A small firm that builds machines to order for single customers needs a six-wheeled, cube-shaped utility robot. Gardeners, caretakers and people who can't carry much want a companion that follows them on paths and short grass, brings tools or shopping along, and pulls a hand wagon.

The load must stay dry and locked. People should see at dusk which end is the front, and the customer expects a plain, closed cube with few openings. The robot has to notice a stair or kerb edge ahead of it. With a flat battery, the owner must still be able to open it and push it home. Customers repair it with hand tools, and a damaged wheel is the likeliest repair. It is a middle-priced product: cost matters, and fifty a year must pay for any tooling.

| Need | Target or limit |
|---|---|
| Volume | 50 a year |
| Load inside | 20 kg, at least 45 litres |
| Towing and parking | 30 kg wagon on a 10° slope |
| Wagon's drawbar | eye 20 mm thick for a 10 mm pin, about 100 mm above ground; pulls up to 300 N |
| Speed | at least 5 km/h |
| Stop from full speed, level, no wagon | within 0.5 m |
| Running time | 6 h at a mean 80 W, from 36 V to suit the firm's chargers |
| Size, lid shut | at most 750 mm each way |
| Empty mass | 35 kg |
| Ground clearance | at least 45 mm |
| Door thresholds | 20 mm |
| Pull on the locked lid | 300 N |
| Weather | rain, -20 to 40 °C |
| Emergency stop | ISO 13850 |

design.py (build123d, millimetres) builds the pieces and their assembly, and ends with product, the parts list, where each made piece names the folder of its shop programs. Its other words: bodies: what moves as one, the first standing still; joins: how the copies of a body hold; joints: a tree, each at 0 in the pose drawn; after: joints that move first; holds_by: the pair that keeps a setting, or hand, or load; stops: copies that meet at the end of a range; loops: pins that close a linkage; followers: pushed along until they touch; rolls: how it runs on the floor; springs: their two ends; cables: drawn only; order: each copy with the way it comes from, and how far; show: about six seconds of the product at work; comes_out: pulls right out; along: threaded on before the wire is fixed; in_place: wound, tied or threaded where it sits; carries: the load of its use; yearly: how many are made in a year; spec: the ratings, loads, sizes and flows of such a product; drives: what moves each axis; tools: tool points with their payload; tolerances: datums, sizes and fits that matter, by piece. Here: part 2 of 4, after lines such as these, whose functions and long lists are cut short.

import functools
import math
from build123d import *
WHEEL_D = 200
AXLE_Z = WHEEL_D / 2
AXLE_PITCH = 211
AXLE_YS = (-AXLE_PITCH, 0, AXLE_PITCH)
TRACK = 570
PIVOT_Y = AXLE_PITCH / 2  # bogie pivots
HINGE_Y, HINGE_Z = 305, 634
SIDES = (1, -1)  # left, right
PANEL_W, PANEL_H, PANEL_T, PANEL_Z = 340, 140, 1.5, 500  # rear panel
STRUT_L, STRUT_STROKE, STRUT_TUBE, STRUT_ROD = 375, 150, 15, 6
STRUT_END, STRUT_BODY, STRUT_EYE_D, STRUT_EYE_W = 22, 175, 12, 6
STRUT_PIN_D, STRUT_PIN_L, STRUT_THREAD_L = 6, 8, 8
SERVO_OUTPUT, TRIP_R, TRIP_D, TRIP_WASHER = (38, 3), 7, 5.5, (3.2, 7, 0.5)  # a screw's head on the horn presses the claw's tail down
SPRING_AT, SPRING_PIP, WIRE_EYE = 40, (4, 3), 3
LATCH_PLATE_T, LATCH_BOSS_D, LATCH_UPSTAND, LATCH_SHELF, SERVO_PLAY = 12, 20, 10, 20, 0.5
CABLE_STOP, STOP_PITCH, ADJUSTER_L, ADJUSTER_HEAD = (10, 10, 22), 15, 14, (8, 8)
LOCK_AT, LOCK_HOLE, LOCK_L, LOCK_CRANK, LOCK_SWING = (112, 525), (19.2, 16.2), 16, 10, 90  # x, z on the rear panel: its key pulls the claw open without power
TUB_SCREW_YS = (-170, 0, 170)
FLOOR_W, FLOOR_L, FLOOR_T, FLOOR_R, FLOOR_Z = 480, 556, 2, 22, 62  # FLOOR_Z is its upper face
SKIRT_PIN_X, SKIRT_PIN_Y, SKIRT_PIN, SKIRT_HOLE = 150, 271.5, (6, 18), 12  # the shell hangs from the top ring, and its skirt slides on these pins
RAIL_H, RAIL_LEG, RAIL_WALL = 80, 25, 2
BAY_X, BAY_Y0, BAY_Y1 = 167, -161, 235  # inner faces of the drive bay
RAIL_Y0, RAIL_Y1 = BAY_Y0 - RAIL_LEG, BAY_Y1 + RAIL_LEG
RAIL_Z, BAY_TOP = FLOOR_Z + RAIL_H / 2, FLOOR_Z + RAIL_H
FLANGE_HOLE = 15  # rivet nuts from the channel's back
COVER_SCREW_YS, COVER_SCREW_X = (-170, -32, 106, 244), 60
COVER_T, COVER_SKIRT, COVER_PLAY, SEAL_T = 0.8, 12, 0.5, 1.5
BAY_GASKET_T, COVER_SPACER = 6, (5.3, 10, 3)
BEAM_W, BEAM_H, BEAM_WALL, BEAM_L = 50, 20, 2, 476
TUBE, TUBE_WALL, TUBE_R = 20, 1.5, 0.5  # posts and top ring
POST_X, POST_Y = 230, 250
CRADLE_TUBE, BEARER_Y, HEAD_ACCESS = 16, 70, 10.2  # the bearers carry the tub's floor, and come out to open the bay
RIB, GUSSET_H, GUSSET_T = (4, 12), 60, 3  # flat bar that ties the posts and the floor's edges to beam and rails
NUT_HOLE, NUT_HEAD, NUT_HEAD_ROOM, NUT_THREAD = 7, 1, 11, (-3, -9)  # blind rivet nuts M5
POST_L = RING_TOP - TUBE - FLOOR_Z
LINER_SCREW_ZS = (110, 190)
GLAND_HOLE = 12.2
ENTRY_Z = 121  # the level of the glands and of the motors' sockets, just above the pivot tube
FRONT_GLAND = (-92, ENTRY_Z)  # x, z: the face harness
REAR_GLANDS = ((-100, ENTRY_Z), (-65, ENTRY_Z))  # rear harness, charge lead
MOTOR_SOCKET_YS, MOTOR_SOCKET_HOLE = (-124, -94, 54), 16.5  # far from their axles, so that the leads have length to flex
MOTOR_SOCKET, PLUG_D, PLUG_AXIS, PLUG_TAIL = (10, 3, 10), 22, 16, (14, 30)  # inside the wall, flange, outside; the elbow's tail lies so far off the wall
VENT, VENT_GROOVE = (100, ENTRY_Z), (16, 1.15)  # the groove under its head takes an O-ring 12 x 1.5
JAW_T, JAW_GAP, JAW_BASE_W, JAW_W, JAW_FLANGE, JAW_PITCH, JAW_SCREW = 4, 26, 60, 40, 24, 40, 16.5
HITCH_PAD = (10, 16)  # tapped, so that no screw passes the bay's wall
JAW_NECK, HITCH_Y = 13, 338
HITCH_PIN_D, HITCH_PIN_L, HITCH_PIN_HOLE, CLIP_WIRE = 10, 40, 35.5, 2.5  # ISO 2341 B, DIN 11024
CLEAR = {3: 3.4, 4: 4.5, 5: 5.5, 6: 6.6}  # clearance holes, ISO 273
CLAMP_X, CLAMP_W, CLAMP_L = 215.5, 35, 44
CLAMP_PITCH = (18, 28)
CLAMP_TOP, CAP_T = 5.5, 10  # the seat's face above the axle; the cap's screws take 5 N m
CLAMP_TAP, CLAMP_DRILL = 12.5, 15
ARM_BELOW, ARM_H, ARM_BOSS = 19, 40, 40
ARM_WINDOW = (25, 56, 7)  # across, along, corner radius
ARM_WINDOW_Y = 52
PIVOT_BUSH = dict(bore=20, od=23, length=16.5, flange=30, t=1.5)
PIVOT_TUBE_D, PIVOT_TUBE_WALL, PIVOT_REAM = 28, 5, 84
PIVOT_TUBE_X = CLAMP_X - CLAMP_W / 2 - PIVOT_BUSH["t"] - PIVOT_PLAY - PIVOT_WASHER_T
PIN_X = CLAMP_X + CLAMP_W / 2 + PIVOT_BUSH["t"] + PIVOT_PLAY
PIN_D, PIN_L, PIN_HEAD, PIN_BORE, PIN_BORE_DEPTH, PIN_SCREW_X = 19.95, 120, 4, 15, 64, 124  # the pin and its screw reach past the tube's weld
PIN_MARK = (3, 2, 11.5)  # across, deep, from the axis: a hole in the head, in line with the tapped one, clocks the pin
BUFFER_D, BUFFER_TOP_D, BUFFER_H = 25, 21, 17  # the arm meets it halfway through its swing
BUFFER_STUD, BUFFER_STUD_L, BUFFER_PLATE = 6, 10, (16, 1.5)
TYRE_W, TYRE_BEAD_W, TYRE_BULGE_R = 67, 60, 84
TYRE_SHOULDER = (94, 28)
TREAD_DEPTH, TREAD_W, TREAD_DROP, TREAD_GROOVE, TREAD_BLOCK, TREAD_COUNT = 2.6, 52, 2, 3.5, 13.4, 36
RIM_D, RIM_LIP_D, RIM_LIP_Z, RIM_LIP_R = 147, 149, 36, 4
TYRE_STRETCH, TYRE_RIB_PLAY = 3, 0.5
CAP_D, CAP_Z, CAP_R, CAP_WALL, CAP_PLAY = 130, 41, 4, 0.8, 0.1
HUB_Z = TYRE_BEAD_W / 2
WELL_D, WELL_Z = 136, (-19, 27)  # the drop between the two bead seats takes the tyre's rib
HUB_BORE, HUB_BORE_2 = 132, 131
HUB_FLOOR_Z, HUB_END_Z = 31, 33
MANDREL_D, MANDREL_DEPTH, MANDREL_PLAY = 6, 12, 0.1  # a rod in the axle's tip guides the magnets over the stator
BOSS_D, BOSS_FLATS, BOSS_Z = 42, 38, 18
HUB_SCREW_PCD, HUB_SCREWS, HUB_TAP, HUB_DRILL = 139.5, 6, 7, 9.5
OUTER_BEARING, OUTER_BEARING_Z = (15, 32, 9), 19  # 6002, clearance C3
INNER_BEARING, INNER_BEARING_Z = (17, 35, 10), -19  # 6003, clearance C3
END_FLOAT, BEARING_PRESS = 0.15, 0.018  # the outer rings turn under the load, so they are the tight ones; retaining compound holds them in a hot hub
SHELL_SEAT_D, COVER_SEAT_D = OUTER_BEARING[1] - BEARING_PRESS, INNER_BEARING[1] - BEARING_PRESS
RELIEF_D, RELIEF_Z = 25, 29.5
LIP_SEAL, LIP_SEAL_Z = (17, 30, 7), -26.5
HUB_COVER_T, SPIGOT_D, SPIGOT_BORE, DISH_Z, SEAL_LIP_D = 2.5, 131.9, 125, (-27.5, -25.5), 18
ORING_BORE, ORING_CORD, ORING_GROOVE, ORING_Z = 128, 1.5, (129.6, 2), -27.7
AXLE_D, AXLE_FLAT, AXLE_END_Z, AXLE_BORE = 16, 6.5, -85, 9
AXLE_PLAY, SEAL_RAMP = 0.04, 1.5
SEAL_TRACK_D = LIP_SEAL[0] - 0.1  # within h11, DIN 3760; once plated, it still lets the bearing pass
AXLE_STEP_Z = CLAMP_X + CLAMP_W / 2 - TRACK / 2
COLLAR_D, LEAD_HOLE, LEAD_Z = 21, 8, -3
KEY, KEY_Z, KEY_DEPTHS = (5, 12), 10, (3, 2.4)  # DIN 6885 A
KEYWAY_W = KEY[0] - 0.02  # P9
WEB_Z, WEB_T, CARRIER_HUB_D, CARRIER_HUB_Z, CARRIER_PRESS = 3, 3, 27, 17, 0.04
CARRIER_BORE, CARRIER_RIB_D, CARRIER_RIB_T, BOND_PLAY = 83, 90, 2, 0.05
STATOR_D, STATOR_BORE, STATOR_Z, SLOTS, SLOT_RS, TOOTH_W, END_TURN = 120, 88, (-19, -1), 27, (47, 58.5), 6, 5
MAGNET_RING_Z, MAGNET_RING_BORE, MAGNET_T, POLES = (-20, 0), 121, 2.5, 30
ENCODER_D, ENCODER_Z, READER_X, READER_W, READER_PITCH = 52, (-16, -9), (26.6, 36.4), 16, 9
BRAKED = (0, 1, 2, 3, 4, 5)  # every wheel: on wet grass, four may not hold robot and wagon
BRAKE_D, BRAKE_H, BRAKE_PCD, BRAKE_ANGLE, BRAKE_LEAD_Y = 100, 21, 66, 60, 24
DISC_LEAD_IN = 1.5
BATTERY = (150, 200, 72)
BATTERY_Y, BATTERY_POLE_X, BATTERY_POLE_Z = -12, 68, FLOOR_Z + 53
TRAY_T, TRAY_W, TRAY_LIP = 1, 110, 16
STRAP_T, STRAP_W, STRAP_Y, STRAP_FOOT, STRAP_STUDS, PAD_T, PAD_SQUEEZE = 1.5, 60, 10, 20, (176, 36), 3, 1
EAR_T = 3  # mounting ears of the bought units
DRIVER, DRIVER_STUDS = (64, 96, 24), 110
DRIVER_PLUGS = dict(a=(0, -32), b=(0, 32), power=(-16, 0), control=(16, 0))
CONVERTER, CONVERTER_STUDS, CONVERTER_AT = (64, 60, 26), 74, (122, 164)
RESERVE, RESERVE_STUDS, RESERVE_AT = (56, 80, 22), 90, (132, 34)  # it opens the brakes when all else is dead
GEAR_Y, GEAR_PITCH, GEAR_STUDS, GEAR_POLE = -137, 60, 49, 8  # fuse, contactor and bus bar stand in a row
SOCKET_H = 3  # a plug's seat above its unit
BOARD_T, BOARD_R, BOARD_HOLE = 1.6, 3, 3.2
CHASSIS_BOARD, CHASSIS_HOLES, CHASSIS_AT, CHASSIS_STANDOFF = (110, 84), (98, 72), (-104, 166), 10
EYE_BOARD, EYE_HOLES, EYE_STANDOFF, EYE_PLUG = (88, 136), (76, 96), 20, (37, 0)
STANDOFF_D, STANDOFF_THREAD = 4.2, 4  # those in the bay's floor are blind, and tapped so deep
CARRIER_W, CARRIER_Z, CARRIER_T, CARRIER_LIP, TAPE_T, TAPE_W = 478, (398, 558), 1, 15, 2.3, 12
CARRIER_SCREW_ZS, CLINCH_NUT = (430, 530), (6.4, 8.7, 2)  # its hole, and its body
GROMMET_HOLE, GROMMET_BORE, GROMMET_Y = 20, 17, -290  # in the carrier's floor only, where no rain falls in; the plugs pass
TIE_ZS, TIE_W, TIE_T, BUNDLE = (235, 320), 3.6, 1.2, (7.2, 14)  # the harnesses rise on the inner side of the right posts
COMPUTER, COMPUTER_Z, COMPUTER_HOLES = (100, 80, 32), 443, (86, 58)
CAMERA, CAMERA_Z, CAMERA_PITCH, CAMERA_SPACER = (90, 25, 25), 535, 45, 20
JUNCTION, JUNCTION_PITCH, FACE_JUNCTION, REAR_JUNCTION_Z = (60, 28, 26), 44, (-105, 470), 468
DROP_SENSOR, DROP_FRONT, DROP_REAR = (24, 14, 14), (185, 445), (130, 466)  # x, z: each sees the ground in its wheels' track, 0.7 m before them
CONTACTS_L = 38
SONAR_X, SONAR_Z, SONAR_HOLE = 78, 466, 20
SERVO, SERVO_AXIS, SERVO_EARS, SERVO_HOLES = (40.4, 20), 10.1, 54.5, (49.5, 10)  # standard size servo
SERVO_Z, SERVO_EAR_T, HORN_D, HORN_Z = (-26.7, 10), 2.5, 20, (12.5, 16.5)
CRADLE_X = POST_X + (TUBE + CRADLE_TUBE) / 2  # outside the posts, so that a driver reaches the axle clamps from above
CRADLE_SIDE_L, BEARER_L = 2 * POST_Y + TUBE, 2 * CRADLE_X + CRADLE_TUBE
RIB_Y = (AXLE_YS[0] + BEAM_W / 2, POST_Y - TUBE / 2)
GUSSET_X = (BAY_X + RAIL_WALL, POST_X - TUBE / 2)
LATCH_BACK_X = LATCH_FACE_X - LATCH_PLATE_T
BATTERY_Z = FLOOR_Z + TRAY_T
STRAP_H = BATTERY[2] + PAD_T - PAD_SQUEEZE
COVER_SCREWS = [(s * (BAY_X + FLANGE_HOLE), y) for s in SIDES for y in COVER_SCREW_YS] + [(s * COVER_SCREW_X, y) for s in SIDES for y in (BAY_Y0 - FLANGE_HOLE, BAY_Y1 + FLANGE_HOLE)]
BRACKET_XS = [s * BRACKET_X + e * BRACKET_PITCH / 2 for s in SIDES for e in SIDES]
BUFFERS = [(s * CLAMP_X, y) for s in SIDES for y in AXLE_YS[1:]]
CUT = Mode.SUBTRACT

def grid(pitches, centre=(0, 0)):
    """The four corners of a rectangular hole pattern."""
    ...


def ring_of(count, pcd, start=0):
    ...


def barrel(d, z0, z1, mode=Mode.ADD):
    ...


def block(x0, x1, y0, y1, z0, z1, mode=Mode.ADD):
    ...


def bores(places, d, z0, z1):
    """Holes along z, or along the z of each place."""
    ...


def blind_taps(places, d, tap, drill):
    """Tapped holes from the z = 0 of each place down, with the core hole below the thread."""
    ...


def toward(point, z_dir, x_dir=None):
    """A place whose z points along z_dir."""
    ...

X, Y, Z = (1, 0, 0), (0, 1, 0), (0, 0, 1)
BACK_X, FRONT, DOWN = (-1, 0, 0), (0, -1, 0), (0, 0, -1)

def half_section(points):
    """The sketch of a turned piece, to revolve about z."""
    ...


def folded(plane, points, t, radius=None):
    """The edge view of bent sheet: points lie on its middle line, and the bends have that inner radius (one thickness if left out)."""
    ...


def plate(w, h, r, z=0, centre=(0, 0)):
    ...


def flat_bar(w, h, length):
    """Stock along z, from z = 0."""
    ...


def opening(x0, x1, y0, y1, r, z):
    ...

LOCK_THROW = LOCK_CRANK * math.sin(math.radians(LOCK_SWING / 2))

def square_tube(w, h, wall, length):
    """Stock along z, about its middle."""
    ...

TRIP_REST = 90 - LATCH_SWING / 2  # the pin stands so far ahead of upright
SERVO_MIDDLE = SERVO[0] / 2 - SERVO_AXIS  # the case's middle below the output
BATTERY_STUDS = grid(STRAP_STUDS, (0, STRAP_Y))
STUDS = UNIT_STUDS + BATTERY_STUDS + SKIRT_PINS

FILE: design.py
def make_floor_plate():
    with BuildPart() as floor:
        extrude(plate(FLOOR_W, FLOOR_L, FLOOR_R), amount=FLOOR_T)
        for d, spots in ((CLEAR[BUFFER_STUD], BUFFERS), (4, STUDS), (STANDOFF_D, grid(CHASSIS_HOLES, CHASSIS_AT))):
            bores(spots, d, 0, FLOOR_T)
    return floor.part


def channel(length, web_holes, flange_holes):
    """Stock along z: x is up, the legs point to +y. web_holes: (z, height above the floor, d); flange_holes: z."""
    with BuildPart() as member:
        block(-RAIL_H / 2, RAIL_H / 2, 0, RAIL_LEG, -length / 2, length / 2)
        block(RAIL_WALL - RAIL_H / 2, RAIL_H / 2 - RAIL_WALL, RAIL_WALL, RAIL_LEG, -length / 2, length / 2, CUT)
        for z, height, d in web_holes:
            bores([toward((height - RAIL_Z, 0, z), Y)], d, 0, RAIL_WALL)
        bores([toward((RAIL_H / 2, FLANGE_HOLE, z), X) for z in flange_holes], NUT_HOLE, -RAIL_WALL, 0)
    return member.part


RAIL_Y = (RAIL_Y0 + RAIL_Y1) / 2


def rail_sizes(side):
    web = [(y, ENTRY_Z, MOTOR_SOCKET_HOLE) for y in MOTOR_SOCKET_YS] + [(PIVOT_Y, AXLE_Z, PIVOT_TUBE_D)]
    return RAIL_Y1 - RAIL_Y0, [(side * (y - RAIL_Y), z, d) for y, z, d in web], [side * (y - RAIL_Y) for y in COVER_SCREW_YS]


FRONT_MEMBER = (2 * BAY_X, [(*FRONT_GLAND, GLAND_HOLE)], [COVER_SCREW_X, -COVER_SCREW_X])
REAR_MEMBER = (2 * BAY_X, [(-x, z, GLAND_HOLE) for x, z in (*REAR_GLANDS, VENT)], [COVER_SCREW_X, -COVER_SCREW_X])


def make_left_rail():
    return channel(*rail_sizes(1))


def make_right_rail():
    return channel(*rail_sizes(-1))


def make_front_cross_member():
    return channel(*FRONT_MEMBER)


def make_rear_cross_member():
    return channel(*REAR_MEMBER)


def make_front_beam():
    return square_tube(BEAM_W, BEAM_H, BEAM_WALL, BEAM_L)


def frame_tube(length, holes):
    """Square tube along z; holes: (the way that the wall faces, z, d)."""
    with BuildPart() as tube:
        add(square_tube(TUBE, TUBE, TUBE_WALL, length))
        for way, z, d in holes:
            bores([toward((way[0] * TUBE / 2, way[1] * TUBE / 2, z), way)], d, -TUBE_WALL, 0)
    return tube.part


POST_Z = FLOOR_Z + POST_L / 2
LINER_NUTS = [z - POST_Z for z in LINER_SCREW_ZS]
CARRIER_HOLES = [(way, z - POST_Z, d) for z in CARRIER_SCREW_ZS for way, d in ((FRONT, CLEAR[5]), (Y, HEAD_ACCESS))]  # each screw's head passes the rear wall
FRAME_TUBES = {
    "left front post": (POST_L, [(X, z, NUT_HOLE) for z in LINER_NUTS] + CARRIER_HOLES),
    "right front post": (POST_L, [(BACK_X, z, NUT_HOLE) for z in LINER_NUTS] + CARRIER_HOLES),
    "rear post": (POST_L, [(X, z, NUT_HOLE) for z in LINER_NUTS]),
    "ring side": (2 * POST_Y - TUBE, [(X, y, NUT_HOLE) for y in TUB_SCREW_YS]),
    "ring front": (2 * POST_X + TUBE, [(FRONT, LATCH_BACK_X + LATCH_PLATE_T / 2, NUT_HOLE)]),
    "ring rear": (2 * POST_X + TUBE, [(X, x, NUT_HOLE) for x in BRACKET_XS]),
}


def make_left_front_post():
    return frame_tube(*FRAME_TUBES["left front post"])


def make_right_front_post():
    return frame_tube(*FRAME_TUBES["right front post"])


def make_rear_post():
    return frame_tube(*FRAME_TUBES["rear post"])


def make_ring_side():
    return frame_tube(*FRAME_TUBES["ring side"])


def make_ring_front():
    return frame_tube(*FRAME_TUBES["ring front"])


def make_ring_rear():
    return frame_tube(*FRAME_TUBES["ring rear"])


def make_cradle_side():
    """Along z; its x is up."""
    with BuildPart() as side:
        add(square_tube(CRADLE_TUBE, CRADLE_TUBE, TUBE_WALL, CRADLE_SIDE_L))
        bores([toward((CRADLE_TUBE / 2, 0, e * BEARER_Y), X) for e in SIDES], NUT_HOLE, -TUBE_WALL, 0)
    return side.part


def make_tub_bearer():
    """Along z; its x is up. Each screw's head passes the upper wall and clamps the lower one."""
    with BuildPart() as bearer:
        add(square_tube(CRADLE_TUBE, CRADLE_TUBE, TUBE_WALL, BEARER_L))
        for way, d in ((X, HEAD_ACCESS), (BACK_X, CLEAR[5])):
            bores([toward((way[0] * CRADLE_TUBE / 2, 0, e * CRADLE_X), way) for e in SIDES], d, -TUBE_WALL, 0)
    return bearer.part


def make_floor_rib():
    return flat_bar(*RIB, RIB_Y[1] - RIB_Y[0])


def make_post_packer():
    return flat_bar(*RIB, BEAM_H)


def make_post_gusset():
    return flat_bar(GUSSET_T, GUSSET_H, GUSSET_X[1] - GUSSET_X[0])


def make_bay_cover():
    """Its four skirts shed water, and keep it flat on the gasket between the screws."""
    x, y = (half + COVER_PLAY + COVER_T / 2 for half in (BAY_X + RAIL_LEG, (RAIL_Y1 - RAIL_Y0) / 2))
    with BuildPart() as cover:
        for plane, half, span in ((Plane.XZ, x, y), (Plane.YZ, y, x)):
            run = [(-half, COVER_T - COVER_SKIRT), (-half, COVER_T / 2), (half, COVER_T / 2), (half, COVER_T - COVER_SKIRT)]
            extrude(folded(plane, run, COVER_T), amount=span - 1.5 * COVER_T, both=True)
        bores([(u, v - RAIL_Y) for u, v in COVER_SCREWS], CLEAR[5], 0, COVER_T)
    return cover.part


def make_bay_gasket():
    """Drawn at its free thickness: the cover stops on its spacers and squeezes it by 2, more than the welded rim is out of flat."""
    with BuildPart() as gasket:
        extrude(opening(1 - BAY_X - RAIL_LEG, BAY_X + RAIL_LEG - 1, RAIL_Y0 + 1, RAIL_Y1 - 1, 6, 0), amount=BAY_GASKET_T)
        extrude(opening(-BAY_X, BAY_X, BAY_Y0, BAY_Y1, 3, 0), amount=BAY_GASKET_T, mode=CUT)
        bores(COVER_SCREWS, NUT_HEAD_ROOM, 0, BAY_GASKET_T)
    return gasket.part


JAW_Y = BAY_Y1 + RAIL_WALL + HITCH_PAD[0]
PAD_HOLES = [(JAW_BASE_W + s * JAW_PITCH) / 2 for s in SIDES]


def make_hitch_pad():
    with BuildPart() as pad:
        add(flat_bar(*HITCH_PAD, JAW_BASE_W))
        bores([toward((0, 0, z), X) for z in PAD_HOLES], 6, -HITCH_PAD[0], HITCH_PAD[0])
    return pad.part


def make_hitch_jaw():
    """The upper jaw; the lower one is the same, turned over. It takes a 10 mm clevis pin."""
    reach = HITCH_Y - JAW_Y
    with BuildPart() as jaw:
        extrude(folded(Plane.YZ, [(JAW_T / 2, JAW_FLANGE), (JAW_T / 2, JAW_T / 2), (reach + JAW_W / 2 + 1, JAW_T / 2)], JAW_T), amount=JAW_BASE_W / 2, both=True)
        with BuildSketch():
            with BuildLine():
                Polyline((-JAW_W / 2, reach), (-JAW_W / 2, JAW_NECK), (-JAW_BASE_W / 2, JAW_NECK - 4), (-JAW_BASE_W / 2, 0), (JAW_BASE_W / 2, 0), (JAW_BASE_W / 2, JAW_NECK - 4), (JAW_W / 2, JAW_NECK), (JAW_W / 2, reach))
                ThreePointArc((JAW_W / 2, reach), (0, reach + JAW_W / 2), (-JAW_W / 2, reach))
            make_face()
        extrude(amount=JAW_FLANGE, dir=Z, mode=Mode.INTERSECT)
        bores([(0, reach)], HITCH_PIN_D + 0.3, 0, JAW_T)
        bores([toward((s * JAW_PITCH / 2, 0, JAW_SCREW), Y) for s in SIDES], CLEAR[6], 0, JAW_T)
    return jaw.part


STRAP_SPAN = BATTERY[0] + 2 * STRAP_T + 2 * STRAP_FOOT


def make_battery_tray():
    """Its two lips are the battery's end stops."""
    end = BATTERY[1] / 2 + 0.5 + TRAY_T / 2
    with BuildPart() as tray:
        run = [(BATTERY_Y - end, TRAY_LIP), (BATTERY_Y - end, TRAY_T / 2), (BATTERY_Y + end, TRAY_T / 2), (BATTERY_Y + end, TRAY_LIP)]
        extrude(folded(Plane.YZ, run, TRAY_T), amount=TRAY_W / 2, both=True)
        block(-STRAP_SPAN / 2, STRAP_SPAN / 2, STRAP_Y - STRAP_W / 2, STRAP_Y + STRAP_W / 2, 0, TRAY_T)
        bores(BATTERY_STUDS, CLEAR[4], 0, TRAY_T)
    return tray.part


def make_battery_strap():
    leg, foot, top = BATTERY[0] / 2 + 0.5 + STRAP_T / 2, STRAP_T / 2, STRAP_H + STRAP_T / 2
    with BuildPart() as strap:
        run = [(-STRAP_SPAN / 2, foot), (-leg, foot), (-leg, top), (leg, top), (leg, foot), (STRAP_SPAN / 2, foot)]
        extrude(folded(Plane.XZ, run, STRAP_T), amount=STRAP_W / 2, both=True)
        bores(grid(STRAP_STUDS), CLEAR[5], 0, STRAP_T)
    return strap.part


def make_battery_pad():
    with BuildPart() as pad:
        extrude(plate(BATTERY[0] - 20, STRAP_W - 10, 3), amount=PAD_T)
    return pad.part


# ================================================================ bogies and axle clamps: the origin lies on the axle or pivot
def axle_groove(ys):
    """A half-round seat, 16 mm, with four tapped holes round it, at each y."""
    for y in ys:
        bores([toward((0, y, 0), X)], AXLE_D, -CLAMP_W, CLAMP_W)
        block(-CLAMP_W, CLAMP_W, y - AXLE_D / 2, y + AXLE_D / 2, 0, CLAMP_TOP, CUT)
        blind_taps([(*spot, CLAMP_TOP) for spot in grid(CLAMP_PITCH, (0, y))], 6, CLAMP_TAP, CLAMP_DRILL)


SEAT_BELOW = AXLE_Z - FLOOR_Z - BEAM_H


def make_axle_seat():
    with BuildPart() as seat:
        block(-CLAMP_W / 2, CLAMP_W / 2, -CLAMP_L / 2, CLAMP_L / 2, -SEAT_BELOW, CLAMP_TOP)
        axle_groove([0])
    return seat.part


ARM_L = AXLE_PITCH + CLAMP_L


def make_bogie_arm():
    with BuildPart() as arm:
        block(-CLAMP_W / 2, CLAMP_W / 2, -ARM_L / 2, ARM_L / 2, -ARM_BELOW, CLAMP_TOP)
        block(-CLAMP_W / 2, CLAMP_W / 2, -ARM_BOSS / 2, ARM_BOSS / 2, CLAMP_TOP, ARM_H - ARM_BELOW)
        axle_groove([AXLE_PITCH / 2, -AXLE_PITCH / 2])
        for e in SIDES:
            extrude(plate(*ARM_WINDOW, -ARM_BELOW, (0, e * ARM_WINDOW_Y)), amount=ARM_H, mode=CUT)
        bores([toward((0, 0, 0), X)], PIVOT_BUSH["od"], -CLAMP_W, CLAMP_W)
    return arm.part


def make_axle_cap():
    with BuildPart() as cap:
        block(-CLAMP_W / 2, CLAMP_W / 2, -CLAMP_L / 2, CLAMP_L / 2, 0, CAP_T)
        bores(grid(CLAMP_PITCH), CLEAR[6], 0, CAP_T)
    return cap.part


SUNK_D = {3: 6.72, 5: 11.2}  # heads of ISO 10642


def countersinks(places, d, depth):
    """Clearance holes for countersunk screws, from the z = 0 of each place down."""
    with Locations(*places):
        barrel(CLEAR[d], -depth, 0, CUT)
        Cone(0, SUNK_D[d] / 2, SUNK_D[d] / 2, align=(Align.CENTER, Align.CENTER, Align.MAX), mode=CUT)


def make_pivot_tube():
    """Along z; the locking screws come from +x."""
    with BuildPart() as tube:
        barrel(PIVOT_TUBE_D, -PIVOT_TUBE_X, PIVOT_TUBE_X)
        barrel(PIVOT_TUBE_D - 2 * PIVOT_TUBE_WALL, -PIVOT_TUBE_X, PIVOT_TUBE_X, CUT)
        for e in SIDES:
            r, end = PIVOT_BUSH["bore"] / 2, e * (PIVOT_TUBE_X - PIVOT_REAM)
            revolve(half_section([(0, end - e * 0.6 * r), (r, end), (r, e * PIVOT_TUBE_X), (0, e * PIVOT_TUBE_X)]), Axis.Z, mode=CUT)
        countersinks([toward((PIVOT_TUBE_D / 2, 0, e * PIN_SCREW_X), X) for e in SIDES], 5, PIVOT_TUBE_D / 2)
    return tube.part


PIN_OUTSIDE = [(0, -PIN_L), (PIN_D / 2, -PIN_L, 1), (PIN_D / 2, 0), (PIVOT_BUSH["flange"] / 2, 0), (PIVOT_BUSH["flange"] / 2, PIN_HEAD, 0.5), (0, PIN_HEAD)]


def make_pivot_pin():
    with BuildPart() as pin:
        revolve(half_section(PIN_OUTSIDE), Axis.Z)
        barrel(PIN_BORE, PIN_HEAD - PIN_BORE_DEPTH, PIN_HEAD, CUT)
        bores([toward((0, 0, PIN_SCREW_X - PIN_X), Y)], 5, -PIN_D, PIN_D)
        bores([(0, PIN_MARK[2])], PIN_MARK[0], PIN_HEAD - PIN_MARK[1], PIN_HEAD)
    return pin.part


# ================================================================ wheel: y is up
def make_tyre():
    """One piece of microcellular polyurethane, the robot's only springing. It is stretched onto the hub, with its rib in the well, and levered off when worn; drawn at its free bore."""
    crown, root, bore, rib = WHEEL_D / 2, WHEEL_D / 2 - TREAD_DEPTH, (RIM_D - TYRE_STRETCH) / 2, (WELL_D - TYRE_STRETCH) / 2
    inner, outer = WELL_Z[0] + TYRE_RIB_PLAY, WELL_Z[1] - TYRE_RIB_PLAY
    with BuildPart() as lugs:
        with BuildSketch(Plane.XZ):
            with BuildLine():
                ThreePointArc((crown - TREAD_DROP, -TREAD_W / 2), (crown, 0), (crown - TREAD_DROP, TREAD_W / 2))
                Polyline((crown - TREAD_DROP, TREAD_W / 2), (TYRE_BULGE_R, TREAD_W / 2), (TYRE_BULGE_R, -TREAD_W / 2), (crown - TREAD_DROP, -TREAD_W / 2))
            make_face()
            Rectangle(2 * WHEEL_D, TREAD_GROOVE, mode=CUT)
        revolve(axis=Axis.Z, revolution_arc=math.degrees(TREAD_BLOCK / crown))
    with BuildPart() as tyre:
        with BuildSketch(Plane.XZ):
            with BuildLine():
                r, z = TYRE_SHOULDER
                ThreePointArc((r, -z), (root, 0), (r, z))
                for e in SIDES:
                    ThreePointArc((r, e * z), (TYRE_BULGE_R, e * TYRE_W / 2), (RIM_LIP_D / 2, e * HUB_Z))
                Polyline((RIM_LIP_D / 2, HUB_Z), (bore, HUB_Z), (bore, outer), (rib, outer), (rib, inner), (bore, inner), (bore, -HUB_Z), (RIM_LIP_D / 2, -HUB_Z))
            make_face()
        revolve(axis=Axis.Z)
        with PolarLocations(0, TREAD_COUNT, start_angle=-90 - math.degrees(TREAD_BLOCK / crown) / 2):
            add(lugs.part)
    return tyre.part


CAP_SEAT_D = CAP_D + 2 * CAP_PLAY
POCKET_Z = OUTER_BEARING_Z + OUTER_BEARING[2] + END_FLOAT
HUB_BARREL = [
    (RIM_D / 2, -HUB_Z, 0.6), (RIM_D / 2, WELL_Z[0]), (WELL_D / 2, WELL_Z[0]), (WELL_D / 2, WELL_Z[1]), (RIM_D / 2, WELL_Z[1], 1),
    (RIM_D / 2, HUB_Z), (RIM_LIP_D / 2, HUB_Z), (RIM_LIP_D / 2, RIM_LIP_Z),
]
HUB_MOUTH = [(HUB_BORE_2 / 2, MAGNET_RING_Z[1]), (HUB_BORE / 2, MAGNET_RING_Z[1]), (HUB_BORE / 2, -HUB_Z, 0.6)]
HUB_POCKET = [(0, RELIEF_Z), (RELIEF_D / 2, RELIEF_Z), (RELIEF_D / 2, POCKET_Z), (SHELL_SEAT_D / 2, POCKET_Z), (SHELL_SEAT_D / 2, BOSS_Z, 0.5)]
HUB_FACE = [(CAP_SEAT_D / 2, RIM_LIP_Z, 0.4), (CAP_SEAT_D / 2, HUB_END_Z), (0, HUB_END_Z)]
HUB_FLOOR = [(BOSS_D / 2, BOSS_Z), (BOSS_D / 2, HUB_FLOOR_Z), (HUB_BORE_2 / 2, HUB_FLOOR_Z)]
HUB_SECTION = HUB_BARREL + HUB_FACE + HUB_POCKET + HUB_FLOOR + HUB_MOUTH


def make_hub_shell():
    with BuildPart() as shell:
        revolve(half_section(HUB_SECTION), Axis.Z)
        fillet(shell.edges().group_by(Axis.Z)[-1].sort_by(SortBy.LENGTH)[-1], RIM_LIP_R)
        for e in SIDES:  # flats that drive a brake's disc
            block(-BOSS_D / 2, BOSS_D / 2, e * BOSS_FLATS / 2, e * BOSS_D, BOSS_Z, HUB_FLOOR_Z, CUT)
        blind_taps([toward((x, y, -HUB_Z), DOWN) for x, y in ring_of(HUB_SCREWS, HUB_SCREW_PCD)], 3, HUB_TAP, HUB_DRILL)
        barrel(MANDREL_D + MANDREL_PLAY, RELIEF_Z, HUB_END_Z, CUT)
    return shell.part


COVER_Z = -HUB_Z - HUB_COVER_T
COVER_BOSS_Z = INNER_BEARING_Z + INNER_BEARING[2]
COVER_OUTSIDE = [
    (BOSS_D / 2, COVER_BOSS_Z, 0.5), (BOSS_D / 2, DISH_Z[1]), (SPIGOT_D / 2, DISH_Z[1], 0.4), (SPIGOT_D / 2, -HUB_Z),
    (RIM_LIP_D / 2, -HUB_Z), (RIM_LIP_D / 2, COVER_Z, 0.5),
]
COVER_BORE = [
    (SEAL_LIP_D / 2, DISH_Z[0]), (SEAL_LIP_D / 2, LIP_SEAL_Z), (LIP_SEAL[1] / 2, LIP_SEAL_Z), (LIP_SEAL[1] / 2, INNER_BEARING_Z, 0.5),
    (COVER_SEAT_D / 2, INNER_BEARING_Z), (COVER_SEAT_D / 2, COVER_BOSS_Z, 0.5),
]
COVER_DISH = [(SPIGOT_BORE / 2, COVER_Z), (SPIGOT_BORE / 2, DISH_Z[0])]
COVER_SECTION = COVER_OUTSIDE + COVER_DISH + COVER_BORE


def make_hub_cover():
    with BuildPart() as cover:
        revolve(half_section(COVER_SECTION), Axis.Z)
        low, high = ORING_Z - ORING_GROOVE[1] / 2, ORING_Z + ORING_GROOVE[1] / 2
        revolve(half_section([(ORING_GROOVE[0] / 2, low), (SPIGOT_D / 2, low), (SPIGOT_D / 2, high), (ORING_GROOVE[0] / 2, high)]), Axis.Z, mode=CUT)
        bores(ring_of(HUB_SCREWS, HUB_SCREW_PCD), CLEAR[3], COVER_Z, -HUB_Z)
    return cover.part


def make_hubcap():
    with BuildPart() as cap:
        for inset, mode in ((0, Mode.ADD), (CAP_WALL, CUT)):
            with BuildSketch(Plane.XZ) as section:
                with Locations((0, HUB_END_Z)):
                    Rectangle(CAP_D / 2 - inset, CAP_Z - HUB_END_Z - inset, align=(Align.MIN, Align.MIN))
                fillet(section.vertices().group_by(Axis.X)[-1].sort_by(Axis.Y)[-1], CAP_R - inset)
            revolve(axis=Axis.Z, mode=mode)
    return cap.part


AXLE_TIP_Z = OUTER_BEARING_Z + OUTER_BEARING[2]
SHANK_D, SEAT_D = AXLE_D - AXLE_PLAY, INNER_BEARING[0] + CARRIER_PRESS
AXLE_INNER = [
    (0, AXLE_END_Z), (SHANK_D / 2, AXLE_END_Z, 0.6), (SHANK_D / 2, AXLE_STEP_Z), (SEAL_TRACK_D / 2, AXLE_STEP_Z + SEAL_RAMP), (SEAL_TRACK_D / 2, INNER_BEARING_Z),
    (INNER_BEARING[0] / 2, INNER_BEARING_Z), (INNER_BEARING[0] / 2, COVER_BOSS_Z), (COLLAR_D / 2, COVER_BOSS_Z),
]
AXLE_OUTER = [(COLLAR_D / 2, WEB_Z), (SEAT_D / 2, WEB_Z), (SEAT_D / 2, OUTER_BEARING_Z, 0.3), (OUTER_BEARING[0] / 2, OUTER_BEARING_Z), (OUTER_BEARING[0] / 2, AXLE_TIP_Z, 0.5), (0, AXLE_TIP_Z)]
KEY_Y = INNER_BEARING[0] / 2 - KEY_DEPTHS[0]

def make_axle():
    with BuildPart() as axle:
        revolve(half_section(AXLE_INNER + AXLE_OUTER), Axis.Z)
        barrel(AXLE_BORE, AXLE_END_Z, LEAD_Z + LEAD_HOLE / 2, CUT)
        barrel(MANDREL_D, AXLE_TIP_Z - MANDREL_DEPTH, AXLE_TIP_Z, CUT)
        block(-AXLE_D, AXLE_D, AXLE_FLAT, AXLE_D, AXLE_END_Z, AXLE_STEP_Z, CUT)
        bores([toward((0, 0, LEAD_Z), Y)], LEAD_HOLE, 0, COLLAR_D)
        with BuildSketch(Plane.XZ.offset(-KEY_Y)):
            with Locations((0, KEY_Z)):
                SlotOverall(KEY[1], KEYWAY_W, rotation=90)
        extrude(amount=-KEY[0], mode=CUT)
    return axle.part


STATOR_SEAT_D = STATOR_BORE - BOND_PLAY
WEB_TOP = WEB_Z + WEB_T
CARRIER_RIM = [(STATOR_SEAT_D / 2, STATOR_Z[0], 0.5), (STATOR_SEAT_D / 2, STATOR_Z[1]), (CARRIER_RIB_D / 2, STATOR_Z[1])]
CARRIER_BACK = [
    (CARRIER_RIB_D / 2, STATOR_Z[1] + CARRIER_RIB_T), (STATOR_BORE / 2, STATOR_Z[1] + CARRIER_RIB_T), (STATOR_BORE / 2, WEB_TOP, 0.5),
    (CARRIER_HUB_D / 2, WEB_TOP), (CARRIER_HUB_D / 2, CARRIER_HUB_Z, 0.5),
]
CARRIER_INSIDE = [(INNER_BEARING[0] / 2, CARRIER_HUB_Z), (INNER_BEARING[0] / 2, WEB_Z, 0.6), (CARRIER_BORE / 2, WEB_Z), (CARRIER_BORE / 2, STATOR_Z[0])]
CARRIER_SECTION = CARRIER_RIM + CARRIER_BACK + CARRIER_INSIDE
READER_SCREWS = [(sum(READER_X) / 2, e * READER_PITCH / 2) for e in SIDES]
BRAKE_SCREWS = ring_of(3, BRAKE_PCD, BRAKE_ANGLE)


def make_stator_carrier():
    with BuildPart() as carrier:
        revolve(half_section(CARRIER_SECTION), Axis.Z)
        block(-KEY[0] / 2, KEY[0] / 2, 0, INNER_BEARING[0] / 2 + KEY_DEPTHS[1], WEB_Z, CARRIER_HUB_Z, CUT)
        bores([*BRAKE_SCREWS, (0, BRAKE_LEAD_Y)], CLEAR[4], WEB_Z, WEB_TOP)
        countersinks([(x, y, WEB_TOP) for x, y in READER_SCREWS], 3, WEB_T)
    return carrier.part


# ================================================================ circuit boards
def bare_board(size, holes):
    with BuildPart() as board:
        extrude(plate(*size, BOARD_R), amount=BOARD_T)
        bores(grid(holes), BOARD_HOLE, 0, BOARD_T)
    return board.part


def make_eye_board():
    return bare_board(EYE_BOARD, EYE_HOLES)


def make_chassis_board():
    return bare_board(CHASSIS_BOARD, CHASSIS_HOLES)


# ================================================================ standard parts
KEY_AF = {"cap": {3: 2.5, 4: 3, 5: 4, 6: 5}, "low": {3: 2, 4: 2.5, 5: 3, 6: 4}}
CAP_HEAD, BUTTON_HEAD, LOCK_NUT = {3: 5.5, 4: 7, 5: 8.5, 6: 10}, {3: 5.7, 4: 7.6, 5: 9.5}, {4: (7, 3.2, 5), 6: (10, 5.2, 7)}


def hexagon(af, z0, z1, mode=Mode.ADD):
    with BuildSketch(Plane.XY.offset(z0)) as section:
        RegularPolygon(af / 2, 6, major_radius=False)
    extrude(section.sketch, amount=z1 - z0, dir=Z, mode=mode)


@functools.cache
def cap_screw(d, length):
    """ISO 4762."""
    with BuildPart() as screw:
        revolve(half_section([(0, -length), (d / 2, -length, 0.1 * d), (d / 2, 0), (CAP_HEAD[d] / 2, 0), (CAP_HEAD[d] / 2, d, 0.1 * d), (0, d)]), Axis.Z)
        hexagon(KEY_AF["cap"][d], 0.45 * d, d, CUT)
    return screw.part


@functools.cache
def button_screw(d, length):
    """ISO 7380."""
    r, h = BUTTON_HEAD[d] / 2, 0.55 * d
    with BuildPart() as screw:
        revolve(half_section([(0, -length), (d / 2, -length, 0.12 * d), (d / 2, 0), (r, 0), (r, 0.15 * h), (0.82 * r, 0.6 * h), (0.42 * r, h), (0, h)]), Axis.Z)
        hexagon(KEY_AF["low"][d], 0.4 * h, h, CUT)
    return screw.part


@functools.cache
def sunk_screw(d, length):
    """ISO 10642."""
    with BuildPart() as screw:
        revolve(half_section([(0, -length), (d / 2, -length, 0.1 * d), (d / 2, (d - SUNK_D[d]) / 2), (SUNK_D[d] / 2, 0), (0, 0)]), Axis.Z)
        hexagon(KEY_AF["low"][d], -0.4 * d, 0, CUT)
    return screw.part


@functools.cache
def lock_nut(d):
    """ISO 10511."""
    af, body, high = LOCK_NUT[d]
    with BuildPart() as nut:
        hexagon(af, 0, body)
        barrel(0.94 * af, body, high)
        barrel(d, 0, high, CUT)
    return nut.part


@functools.cache
def sleeve(bore, od, length):
    """A washer, spacer, standoff, stud, pin or magnet, standing on z = 0."""
    with BuildPart() as part:
        barrel(od, 0, length)
        if bore:
            barrel(bore, 0, length, CUT)
    return part.part


def make_board_standoff():
    """Its closed end lies flush in the floor plate; drawn without its clinching head"""
    with BuildPart() as standoff:
        barrel(STANDOFF_D, 0, CHASSIS_STANDOFF)
        chamfer(standoff.edges().sort_by(Axis.Z)[-1], 0.2)
        barrel(3, CHASSIS_STANDOFF - STANDOFF_THREAD, CHASSIS_STANDOFF, CUT)
    return standoff.part


def make_rivet_nut():
    """At its length once it is set."""
    start, end = NUT_THREAD
    with BuildPart() as nut:
        revolve(half_section([(2.5, end), (3.45, end, 0.4), (3.45, 0), (5, 0), (5, NUT_HEAD), (2.8, NUT_HEAD), (2.8, start), (2.5, start)]), Axis.Z)
    return nut.part


def flanged_bush(bore, od, length, flange, t):
    """The flange stands on z = 0; the bore is drawn as it is once pressed in."""
    with BuildPart() as bush:
        inner = bore / 2 + 0.025
        revolve(half_section([(inner, t - length), (od / 2, t - length, 0.5), (od / 2, 0), (flange / 2, 0), (flange / 2, t), (inner, t)]), Axis.Z)
    return bush.part


def bearing_rings(bore, od, width):
    race = bore + 0.32 * (od - bore)
    rings = []
    for inner, outer in ((bore, race), (race + 0.1, od)):
        with BuildPart() as ring:
            revolve(half_section([(inner / 2, 0, 0.3), (outer / 2, 0, 0.3), (outer / 2, width, 0.3), (inner / 2, width, 0.3)]), Axis.Z)
        rings.append(ring.part)
    return rings


def make_lip_seal():
    """DIN 3760 A; its open side faces +z. It is fitted with that side to the weather, behind a narrow gap full of grease."""
    r, out, w = SEAL_TRACK_D / 2, LIP_SEAL[1] / 2, LIP_SEAL[2]
    with BuildPart() as seal:
        revolve(half_section([(r + 1.5, 0), (out, 0, 0.5), (out, w, 0.5), (out - 1.8, w), (out - 1.8, 2), (r + 2.2, 2), (r + 2.6, w - 0.4), (r + 1.6, w - 0.4), (r, 0.72 * w), (r + 1.4, 2)]), Axis.Z)
    return seal.part


def o_ring(seat_d):
    """Drawn as stretched onto its seat."""
    with BuildPart() as ring:
        Torus((seat_d + ORING_CORD) / 2, ORING_CORD / 2)
    return ring.part


def make_key():
    with BuildPart() as key:
        with BuildSketch(Plane.XZ):
            SlotOverall(KEY[1], KEY[0], rotation=90)
        extrude(amount=-KEY[0])
    return key.part


def make_buffer():
    """A rubber foot with a stud, standing on z = 0."""
    with BuildPart() as foot:
        Cone(BUFFER_D / 2, BUFFER_TOP_D / 2, BUFFER_H, align=(Align.CENTER, Align.CENTER, Align.MIN))
        barrel(BUFFER_PLATE[0], 0, BUFFER_PLATE[1], CUT)
    with BuildPart() as stud:
        barrel(BUFFER_PLATE[0], 0, BUFFER_PLATE[1])
        barrel(BUFFER_STUD, -BUFFER_STUD_L, 0)
    return foot.part, stud.part


def make_gland():
    """M12 x 1.5, for cables of 3.5 to 7."""
    with BuildPart() as gland:
        barrel(12, -8, 5.5)
        hexagon(15, 0, 3.5)
        revolve(half_section([(0, 5.5), (8.4, 5.5), (8.4, 17), (6, 22), (0, 22)]), Axis.Z)
        barrel(7.2, -8, 22, CUT)
    return gland.part


def make_vent():
    with BuildPart() as vent:
        barrel(12, -8, 0)
        hexagon(18, 0, 6)
        revolve(half_section([(6, 0), (VENT_GROOVE[0] / 2, 0), (VENT_GROOVE[0] / 2, VENT_GROOVE[1]), (6, VENT_GROOVE[1])]), Axis.Z, mode=CUT)
        barrel(5, -8, 3, CUT)
    return vent.part


def panel_nut(d, af, high):
    with BuildPart() as nut:
        hexagon(af, 0, high)
        barrel(d, 0, high, CUT)
    return nut.part


def make_grommet():
    """A nylon bush that snaps into sheet; its flange bears on z = 0."""
    r, bore, barb = GROMMET_HOLE / 2 - 0.1, GROMMET_BORE / 2, -CARRIER_T - 0.1
    with BuildPart() as grommet:
        revolve(half_section([(bore, -6), (r, -6), (r, -4.5), (r + 0.5, barb), (r, barb), (r, 0), (r + 1.5, 0), (r + 1.5, 1.5, 0.5), (bore, 1.5, 0.5)]), Axis.Z)
    return grommet.part


def make_skirt_bush():
    """Pushed into the shell's wall from below; its flange bears on z = 0. Drawn at its free size."""
    bore, neck, flange, t, length = SKIRT_PIN[0] / 2, SKIRT_HOLE / 2 + 0.5, 8, 1.5, 8
    with BuildPart() as bush:
        revolve(half_section([(bore, -t, 0.8), (flange, -t), (flange, 0), (neck, 0), (neck, length, 1.5), (bore, length)]), Axis.Z)
    return bush.part


def make_skirt_pin():
    """A threaded spacer that screws onto a stud of the floor."""
    d, length = SKIRT_PIN
    with BuildPart() as pin:
        revolve(half_section([(2, 0), (d / 2, 0), (d / 2, length, 0.6), (2, length)]), Axis.Z)
    return pin.part


def make_clinch_nut():
    hole, body, high = CLINCH_NUT
    with BuildPart() as nut:
        barrel(body, 0, high)
        barrel(hole, -0.9, 0)
        barrel(5, -0.9, high, CUT)
    return nut.part


def make_tapping_screw():
    """Pan head, 2.9 x 9.5."""
    with BuildPart() as screw:
        revolve(half_section([(0, -9.5), (0.3, -9.5), (1.45, -7.2), (1.45, 0), (2.75, 0), (2.75, 1.4), (1.8, 2.4), (0, 2.4)]), Axis.Z)
        for turn in (0, 90):
            with Locations(Pos(Z=2.4) * Rot(Z=turn)):
                Box(3, 0.7, 2.6, mode=CUT)
    return screw.part


def make_shear_screw():
    """M5 x 12 as it is left once its hexagon has snapped off: a plain cone that no tool grips."""
    with BuildPart() as screw:
        revolve(half_section([(0, -12), (2.5, -12, 0.6), (2.5, 0), (5, 0), (5, 0.6), (2, 3.5), (0, 3.5)]), Axis.Z)
    return screw.part


def make_security_screw():
    """A button head M5 x 12 with a pin in its socket."""
    with BuildPart() as screw:
        add(button_screw(5, 12))
        barrel(1.2, 0, 2.5)
    return screw.part


def make_cable_tie():
    """Drawn tight round a post and the bundle on its +x side."""
    r, (deep, wide) = TUBE / 2, BUNDLE
    with BuildPart() as tie:
        with BuildSketch() as band:
            Polygon((-r, -r), (r, -r), (r + deep, -wide / 2), (r + deep, wide / 2), (r, r), (-r, r), align=None)
            inside = band.sketch
            offset(amount=TIE_T)
            with Locations((r + deep + 2.3, 0)):
                Rectangle(4.6, 6.4)
            add(inside, mode=CUT)
        extrude(amount=TIE_W / 2, both=True)
    return tie.part


def make_hitch_pin():
    """Its head lies on z = 0."""
    with BuildPart() as pin:
        revolve(half_section([(0, -HITCH_PIN_L), (HITCH_PIN_D / 2, -HITCH_PIN_L, 1), (HITCH_PIN_D / 2, 0), (9, 0), (9, 4, 1), (0, 4)]), Axis.Z)
        bores([toward((0, 0, -HITCH_PIN_HOLE), X)], 3.2, -HITCH_PIN_D, HITCH_PIN_D)
    return pin.part


def make_hitch_clip():
    """The straight leg lies along x in the pin's cross hole; the other one springs round the pin."""
    grip, bend, eye, y, tip = (HITCH_PIN_D + CLIP_WIRE) / 2 + 0.05, 5, 6, 8, 16  # y: the centres of the two bends beside the pin
    x = math.sqrt((grip + bend) ** 2 - y**2)
    back = -x - math.sqrt((bend + eye) ** 2 - (y - eye) ** 2)
    f, g = eye / (eye + bend), grip / (grip + bend)
    with BuildPart() as clip:
        with BuildLine() as wire:
            run = Line((tip, 0), (back, 0))
            for point in ((back + f * (-x - back), eye + f * (y - eye)), (-g * x, g * y), (g * x, g * y), (x + 0.8 * bend, y - 0.6 * bend)):
                run = TangentArc(run @ 1, point, tangent=run % 1)
        with BuildSketch(Plane.YZ.offset(tip)):
            Circle(CLIP_WIRE / 2)
        sweep(path=wire.line)
    return clip.part


def shoulder_screw(d, shoulder, length, thread_l, head, key):
    """ISO 7379 pattern; the shoulder's end bears on z = 0."""
    top = length + 0.45 * head
    with BuildPart() as screw:
        barrel(d, -thread_l, 0)
        barrel(shoulder, 0, length)
        barrel(head, length, top)
        hexagon(key, length + 2, top, CUT)
    return screw.part


def strut_eye():
    """An eye on the origin, its neck rising along z."""
    with BuildPart() as eye:
        with BuildSketch(Plane.YZ):
            Circle(STRUT_EYE_D / 2)
            Rectangle(8, STRUT_END, align=(Align.CENTER, Align.MIN))
            Circle(STRUT_PIN_D / 2 + 0.05, mode=CUT)
        extrude(amount=STRUT_EYE_W / 2, both=True)
    return eye.part


def make_strut_tube():
    with BuildPart() as tube:
        add(strut_eye())
        end = STRUT_END + STRUT_BODY
        revolve(half_section([(0, STRUT_END), (STRUT_TUBE / 2, STRUT_END, 2), (STRUT_TUBE / 2, end, 1), (0, end)]), Axis.Z)
        barrel(STRUT_ROD + 0.2, STRUT_END + 4, end, CUT)
    return tube.part


def make_strut_rod():
    with BuildPart() as rod:
        add(strut_eye())
        barrel(STRUT_ROD, STRUT_END, STRUT_L - STRUT_STROKE - STRUT_END - 5)
    return rod.part


# ================================================================ bought units
def stator_teeth():
    with BuildSketch() as slots:
        Circle(SLOT_RS[1])
        Circle(SLOT_RS[0], mode=CUT)
        with PolarLocations(sum(SLOT_RS) / 2, SLOTS):
            Rectangle(SLOT_RS[1] - SLOT_RS[0] + 2, TOOTH_W, mode=CUT)
    return slots.sketch


def make_stator():
    with BuildPart() as stator:
        barrel(STATOR_D, *STATOR_Z)
        barrel(STATOR_BORE, *STATOR_Z, CUT)
        extrude(Pos(Z=STATOR_Z[0]) * stator_teeth(), amount=STATOR_Z[1] - STATOR_Z[0], mode=CUT)
    return stator.part


def make_winding():
    with BuildPart() as winding:
        extrude(Pos(Z=STATOR_Z[0]) * stator_teeth(), amount=STATOR_Z[1] - STATOR_Z[0])
        for z, way in zip(STATOR_Z, (-1, 1)):  # end turns
            revolve(half_section([(SLOT_RS[0] - 0.5, z), (SLOT_RS[1] + 0.5, z), (SLOT_RS[1] + 0.5, z + way * END_TURN, 2), (SLOT_RS[0] - 0.5, z + way * END_TURN, 1)]), Axis.Z)
    return winding.part


def make_magnet_ring():
    with BuildPart() as ring:
        barrel(HUB_BORE - BOND_PLAY, *MAGNET_RING_Z)
        barrel(MAGNET_RING_BORE, *MAGNET_RING_Z, CUT)
        with PolarLocations(MAGNET_RING_BORE / 2, POLES):  # gaps between the magnets
            block(-1, MAGNET_T, -0.6, 0.6, *MAGNET_RING_Z, CUT)
    return ring.part


def make_encoder_reader():
    with BuildPart() as reader:
        block(*READER_X, -READER_W / 2, READER_W / 2, ENCODER_Z[0], WEB_Z)
        bores(READER_SCREWS, 3, WEB_Z - 7, WEB_Z)
    return reader.part


DISC_Z = (BOSS_Z + 1.5, BOSS_Z + 5)


def make_brake_body():
    with BuildPart() as brake:
        barrel(BRAKE_D, WEB_TOP, WEB_TOP + BRAKE_H)
        barrel(CARRIER_HUB_D + 5, WEB_TOP, BOSS_Z, CUT)
        barrel(BOSS_D + 10, BOSS_Z - 1.5, WEB_TOP + BRAKE_H, CUT)
        barrel(BRAKE_D - 10, DISC_Z[0] - 0.15, DISC_Z[1] + 0.15, CUT)
        bores(BRAKE_SCREWS, 4, WEB_TOP, WEB_TOP + 8)
    return brake.part


def make_brake_disc():
    with BuildPart() as disc:
        barrel(BRAKE_D - 12, *DISC_Z)
        barrel(BOSS_D + 8, BOSS_Z, WEB_TOP + BRAKE_H + 1)
        with BuildSketch(Plane.XY.offset(BOSS_Z)):
            Circle(BOSS_D / 2 + 0.2)
            Rectangle(2 * BOSS_D, BOSS_FLATS + 0.3, mode=Mode.INTERSECT)
        extrude(amount=BRAKE_H, mode=CUT)
        chamfer(disc.faces().sort_by(Axis.Z)[-1].inner_wires()[0].edges(), DISC_LEAD_IN)
    return disc.part


def socket(spot, z, w, length):
    """A keyed socket on a unit's upper face; its plug seats SOCKET_H above that face."""
    x, y = spot
    block(x - w / 2, x + w / 2, y - length / 2, y + length / 2, z, z + 8)
    block(x - w / 2 + 1, x + w / 2 - 1, y - length / 2 + 1, y + length / 2 - 1, z + SOCKET_H, z + 8, CUT)
    block(x - w / 2, x - w / 2 + 1, y - 1, y + 1, z + SOCKET_H, z + 8, CUT)


def eared_case(size, studs, along_y):
    """A case on a base plate with two ears."""
    w, length, high = size
    ears = (w, studs + 10) if along_y else (studs + 10, length)
    with BuildPart() as case:
        extrude(plate(w, length, 3), amount=high)
        extrude(plate(*ears, 3), amount=EAR_T)
        bores([(0, e * studs / 2) if along_y else (e * studs / 2, 0) for e in SIDES], CLEAR[4], 0, EAR_T)
    return case.part


def make_motor_driver():
    with BuildPart() as driver:
        add(eared_case(DRIVER, DRIVER_STUDS, True))
        for name, size in (("a", (34, 12)), ("b", (34, 12)), ("power", (10, 18)), ("control", (8, 14))):
            socket(DRIVER_PLUGS[name], DRIVER[2], *size)
    return driver.part


def make_converter():
    with BuildPart() as converter:
        add(eared_case(CONVERTER, CONVERTER_STUDS, True))
        for y in (-18, 18):
            socket((0, y), CONVERTER[2], 22, 10)
    return converter.part


def make_brake_reserve():
    with BuildPart() as reserve:
        add(eared_case(RESERVE, RESERVE_STUDS, True))
        socket((0, 0), RESERVE[2], 14, 10)
    return reserve.part


def make_motor_socket():
    """Its flange seals on the outside of the wall at z = 0; a rib keys the plug."""
    inside, flange, outside = MOTOR_SOCKET
    with BuildPart() as inlet:
        barrel(16, -RAIL_WALL - inside, flange + outside)
        hexagon(20, 0, flange)
        barrel(13, flange + 2, flange + outside, CUT)
        block(-1, 1, 5.5, 7, flange + 2, flange + outside)
    return inlet.part


PLUG_SEAT = MOTOR_SOCKET[1] + MOTOR_SOCKET[2]


def make_motor_plug():
    """An elbow with a coupling nut, where it sits on its socket; its tail lies along x."""
    tail_d, tail_l = PLUG_TAIL
    with BuildPart() as plug:
        barrel(PLUG_D, MOTOR_SOCKET[1] + 2, PLUG_SEAT)
        barrel(PLUG_D - 3, PLUG_SEAT, PLUG_AXIS + tail_d / 2 + 1)
        with Locations(toward((0, 0, PLUG_AXIS), X)):
            barrel(tail_d, 0, tail_l)
        barrel(16, 0, PLUG_SEAT, CUT)
    return plug.part


def switchgear(size, extra=()):
    with BuildPart() as unit:
        add(eared_case(size, GEAR_STUDS, False))
        for spot in ((-GEAR_POLE, 0), (GEAR_POLE, 0), *extra):
            socket(spot, size[2], 10, 10)
    return unit.part


BUS_TAPS = ((-GEAR_POLE, -11), (GEAR_POLE, -11), (GEAR_POLE, 11), (-GEAR_POLE, 11))
SMALL_PLUG = (0, 13)


def make_battery():
    w, length, high = BATTERY
    with BuildPart() as pack:
        extrude(plate(w, length, 8), amount=high)
        chamfer(pack.edges().group_by(Axis.Z)[0] + pack.edges().group_by(Axis.Z)[-1], 2)
        for x, z, e in ((BATTERY_POLE_X, BATTERY_POLE_Z, -1), (-BATTERY_POLE_X, BATTERY_POLE_Z, -1), (*REAR_GLANDS[1], 1)):  # power and charge sockets
            bores([toward((x, e * length / 2, z - BATTERY_Z), (0, e, 0))], 9, -4, 0)
    return pack.part


def tapped_case(size, holes, radius=3):
    """A case that is screwed on from behind, M3."""
    with BuildPart() as case:
        extrude(plate(*size[:2], radius), amount=size[2])
        bores(holes, 3, 0, 6.5)
    return case.part


def pair(pitch, upright=False):
    return [(0, e * pitch / 2) if upright else (e * pitch / 2, 0) for e in SIDES]


def make_computer():
    with BuildPart() as computer:
        add(tapped_case(COMPUTER, grid(COMPUTER_HOLES)))
        with GridLocations(8, 0, 11, 1):  # cooling fins
            block(-2.5, 2.5, -COMPUTER[1], COMPUTER[1], COMPUTER[2] - 8, COMPUTER[2], CUT)
    return computer.part


def make_camera():
    with BuildPart() as camera:
        add(tapped_case(CAMERA, pair(CAMERA_PITCH), 11))
        bores([(-30, 0), (-8, 0), (20, 0), (33, 0)], 9, CAMERA[2] - 1, CAMERA[2])  # lenses and projector
    return camera.part


def make_junction():
    with BuildPart() as junction:
        add(tapped_case(JUNCTION, pair(JUNCTION_PITCH)))
        with GridLocations(11, 0, 5, 1):  # release tabs of the plugs
            block(-3, 3, -8, 8, JUNCTION[2] - 1.5, JUNCTION[2], CUT)
    return junction.part


def make_drop_sensor():
    with BuildPart() as sensor:
        extrude(plate(*DROP_SENSOR[:2], 1), amount=DROP_SENSOR[2])
        bores(pair(8), 6, DROP_SENSOR[2] - 1, DROP_SENSOR[2])  # its two lenses
    return sensor.part


def make_sonar():
    """Snaps into a 20 mm hole."""
    with BuildPart() as sonar:
        r = SONAR_HOLE / 2 - 0.1
        revolve(half_section([(0, -22), (r, -22), (r, -PANEL_T - 4), (r + 0.6, -PANEL_T - 0.1), (r, -PANEL_T - 0.1), (r, 0), (12, 0), (12, 2, 1), (0, 2)]), Axis.Z)
    return sonar.part


def make_button_body():
    with BuildPart() as body:
        barrel(29.5, 0, 11)
        barrel(22, -13, 0)
        barrel(16.2, -6, 11, CUT)
    return body.part


def make_stop_head():
    with BuildPart() as head:
        barrel(16, -1, 20)
        barrel(40, 20, 39)
        fillet(head.edges().group_by(Axis.Z)[-1], 7)
    return head.part


def make_release_head():
    with BuildPart() as head:
        barrel(16, -1, 16)
        fillet(head.edges().group_by(Axis.Z)[-1], 1.5)
    return head.part


def make_lock_barrel():
    with BuildPart() as lock:
        barrel(19, -LOCK_L, 0)
        block(-10, 10, -8, 8, -LOCK_L, 0, Mode.INTERSECT)
        revolve(half_section([(0, 0), (11.5, 0), (11.5, 2.5, 1), (0, 2.5)]), Axis.Z)
        barrel(13.1, -LOCK_L, 2.5, CUT)
    return lock.part


def make_lock_plug():
    """With the lever that draws the wire. The wire slides free in its eye when the servo or the lid moves the claw."""
    eye, seat = (-LOCK_THROW, LOCK_THROW), -LOCK_L - 0.2
    with BuildPart() as plug:
        barrel(13, seat, 2.5)
        block(-1.15, 1.15, -3.9, 3.9, -12, 2.5, CUT)  # keyway
        with BuildSketch(Plane.XY.offset(seat)):
            Circle(8)
            SlotCenterPoint((eye[0] / 2, eye[1] / 2), eye, 8)
            with Locations(eye):
                Circle(WIRE_EYE / 2, mode=CUT)
        extrude(amount=-2)
        hexagon(8, seat - 5.5, seat - 2)
    return plug.part


def make_cable_adjuster():
    """Its knurled head bears on z = 0 and takes the end of the cable's sheath."""
    with BuildPart() as adjuster:
        barrel(5, -ADJUSTER_L, 0)
        barrel(ADJUSTER_HEAD[0], 0, ADJUSTER_HEAD[1])
        barrel(2, -ADJUSTER_L, 2, CUT)
        barrel(5.2, 2, ADJUSTER_HEAD[1], CUT)
    return adjuster.part


def make_key_switch():
    with BuildPart() as switch:
        barrel(30, 0, 9)
        barrel(22, -13, 0)
        block(-1.2, 1.2, -4, 4, 9, 20)
        block(-1.2, 1.2, -10, 10, 20, 42)
    return switch.part


def contact_block(w):
    """Clips onto the end of a 22 mm switch, behind the panel."""
    with BuildPart() as contacts:
        extrude(plate(30, 30, 2, -19), amount=6)
        block(-w / 2, w / 2, -CONTACTS_L / 2, CONTACTS_L / 2, -47, -19)
    return contacts.part


def make_charge_socket():
    """GX16, its flange behind the panel."""
    with BuildPart() as inlet:
        barrel(16, -12, 11.5)
        barrel(19, -2.5, 0)
        barrel(13.2, 2, 11.5, CUT)
        with Locations(*ring_of(3, 7.6, 90)):
            barrel(2, 2, 9)
    return inlet.part


def make_charge_cap():
    with BuildPart() as cap:
        revolve(half_section([(0, 11.5), (8, 11.5), (8, 5), (9.5, 5), (9.5, 13.5, 1), (0, 13.5)]), Axis.Z)
    return cap.part


SERVO_EAR_HOLES = grid(SERVO_HOLES, (-SERVO_MIDDLE, 0))


def make_servo_case():
    with BuildPart() as case:
        extrude(plate(*SERVO, 1, SERVO_Z[0], (-SERVO_MIDDLE, 0)), amount=SERVO_Z[1] - SERVO_Z[0])
        extrude(plate(SERVO_EARS, SERVO[1] - 1, 1, 0, (-SERVO_MIDDLE, 0)), amount=SERVO_EAR_T)
        bores(SERVO_EAR_HOLES, 4.4, 0, SERVO_EAR_T)
        barrel(13, SERVO_Z[1], SERVO_Z[1] + 1.6)
        barrel(6, 2, SERVO_Z[1] + 1.6, CUT)
    return case.part


TRIP_AT = ring_of(1, 2 * TRIP_R, TRIP_REST)[0]


def make_servo_output():
    """The spline with its disc horn."""
    with BuildPart() as output:
        barrel(5.9, 2.1, HORN_Z[0])
        barrel(HORN_D, *HORN_Z)
        bores([TRIP_AT], 3, *HORN_Z)
    return output.part


def make_lid_sensor():
    with BuildPart() as sensor:
        extrude(plate(14, 10, 1), amount=12)
    return sensor.part


# ================================================================ places
WHEELS = [(s, y) for y in AXLE_YS for s in SIDES]
WHEEL_NAMES = [f"{side} {row} wheel" for row in ("front", "middle", "rear") for side in ("left", "right")]
HUBS = [toward((s * TRACK / 2, y, AXLE_Z), (s, 0, 0), (0, s, 0)) for s, y in WHEELS]
BRAKED_HUBS = [HUBS[k] for k in BRAKED]
LID = Pos(Z=HINGE_Z)
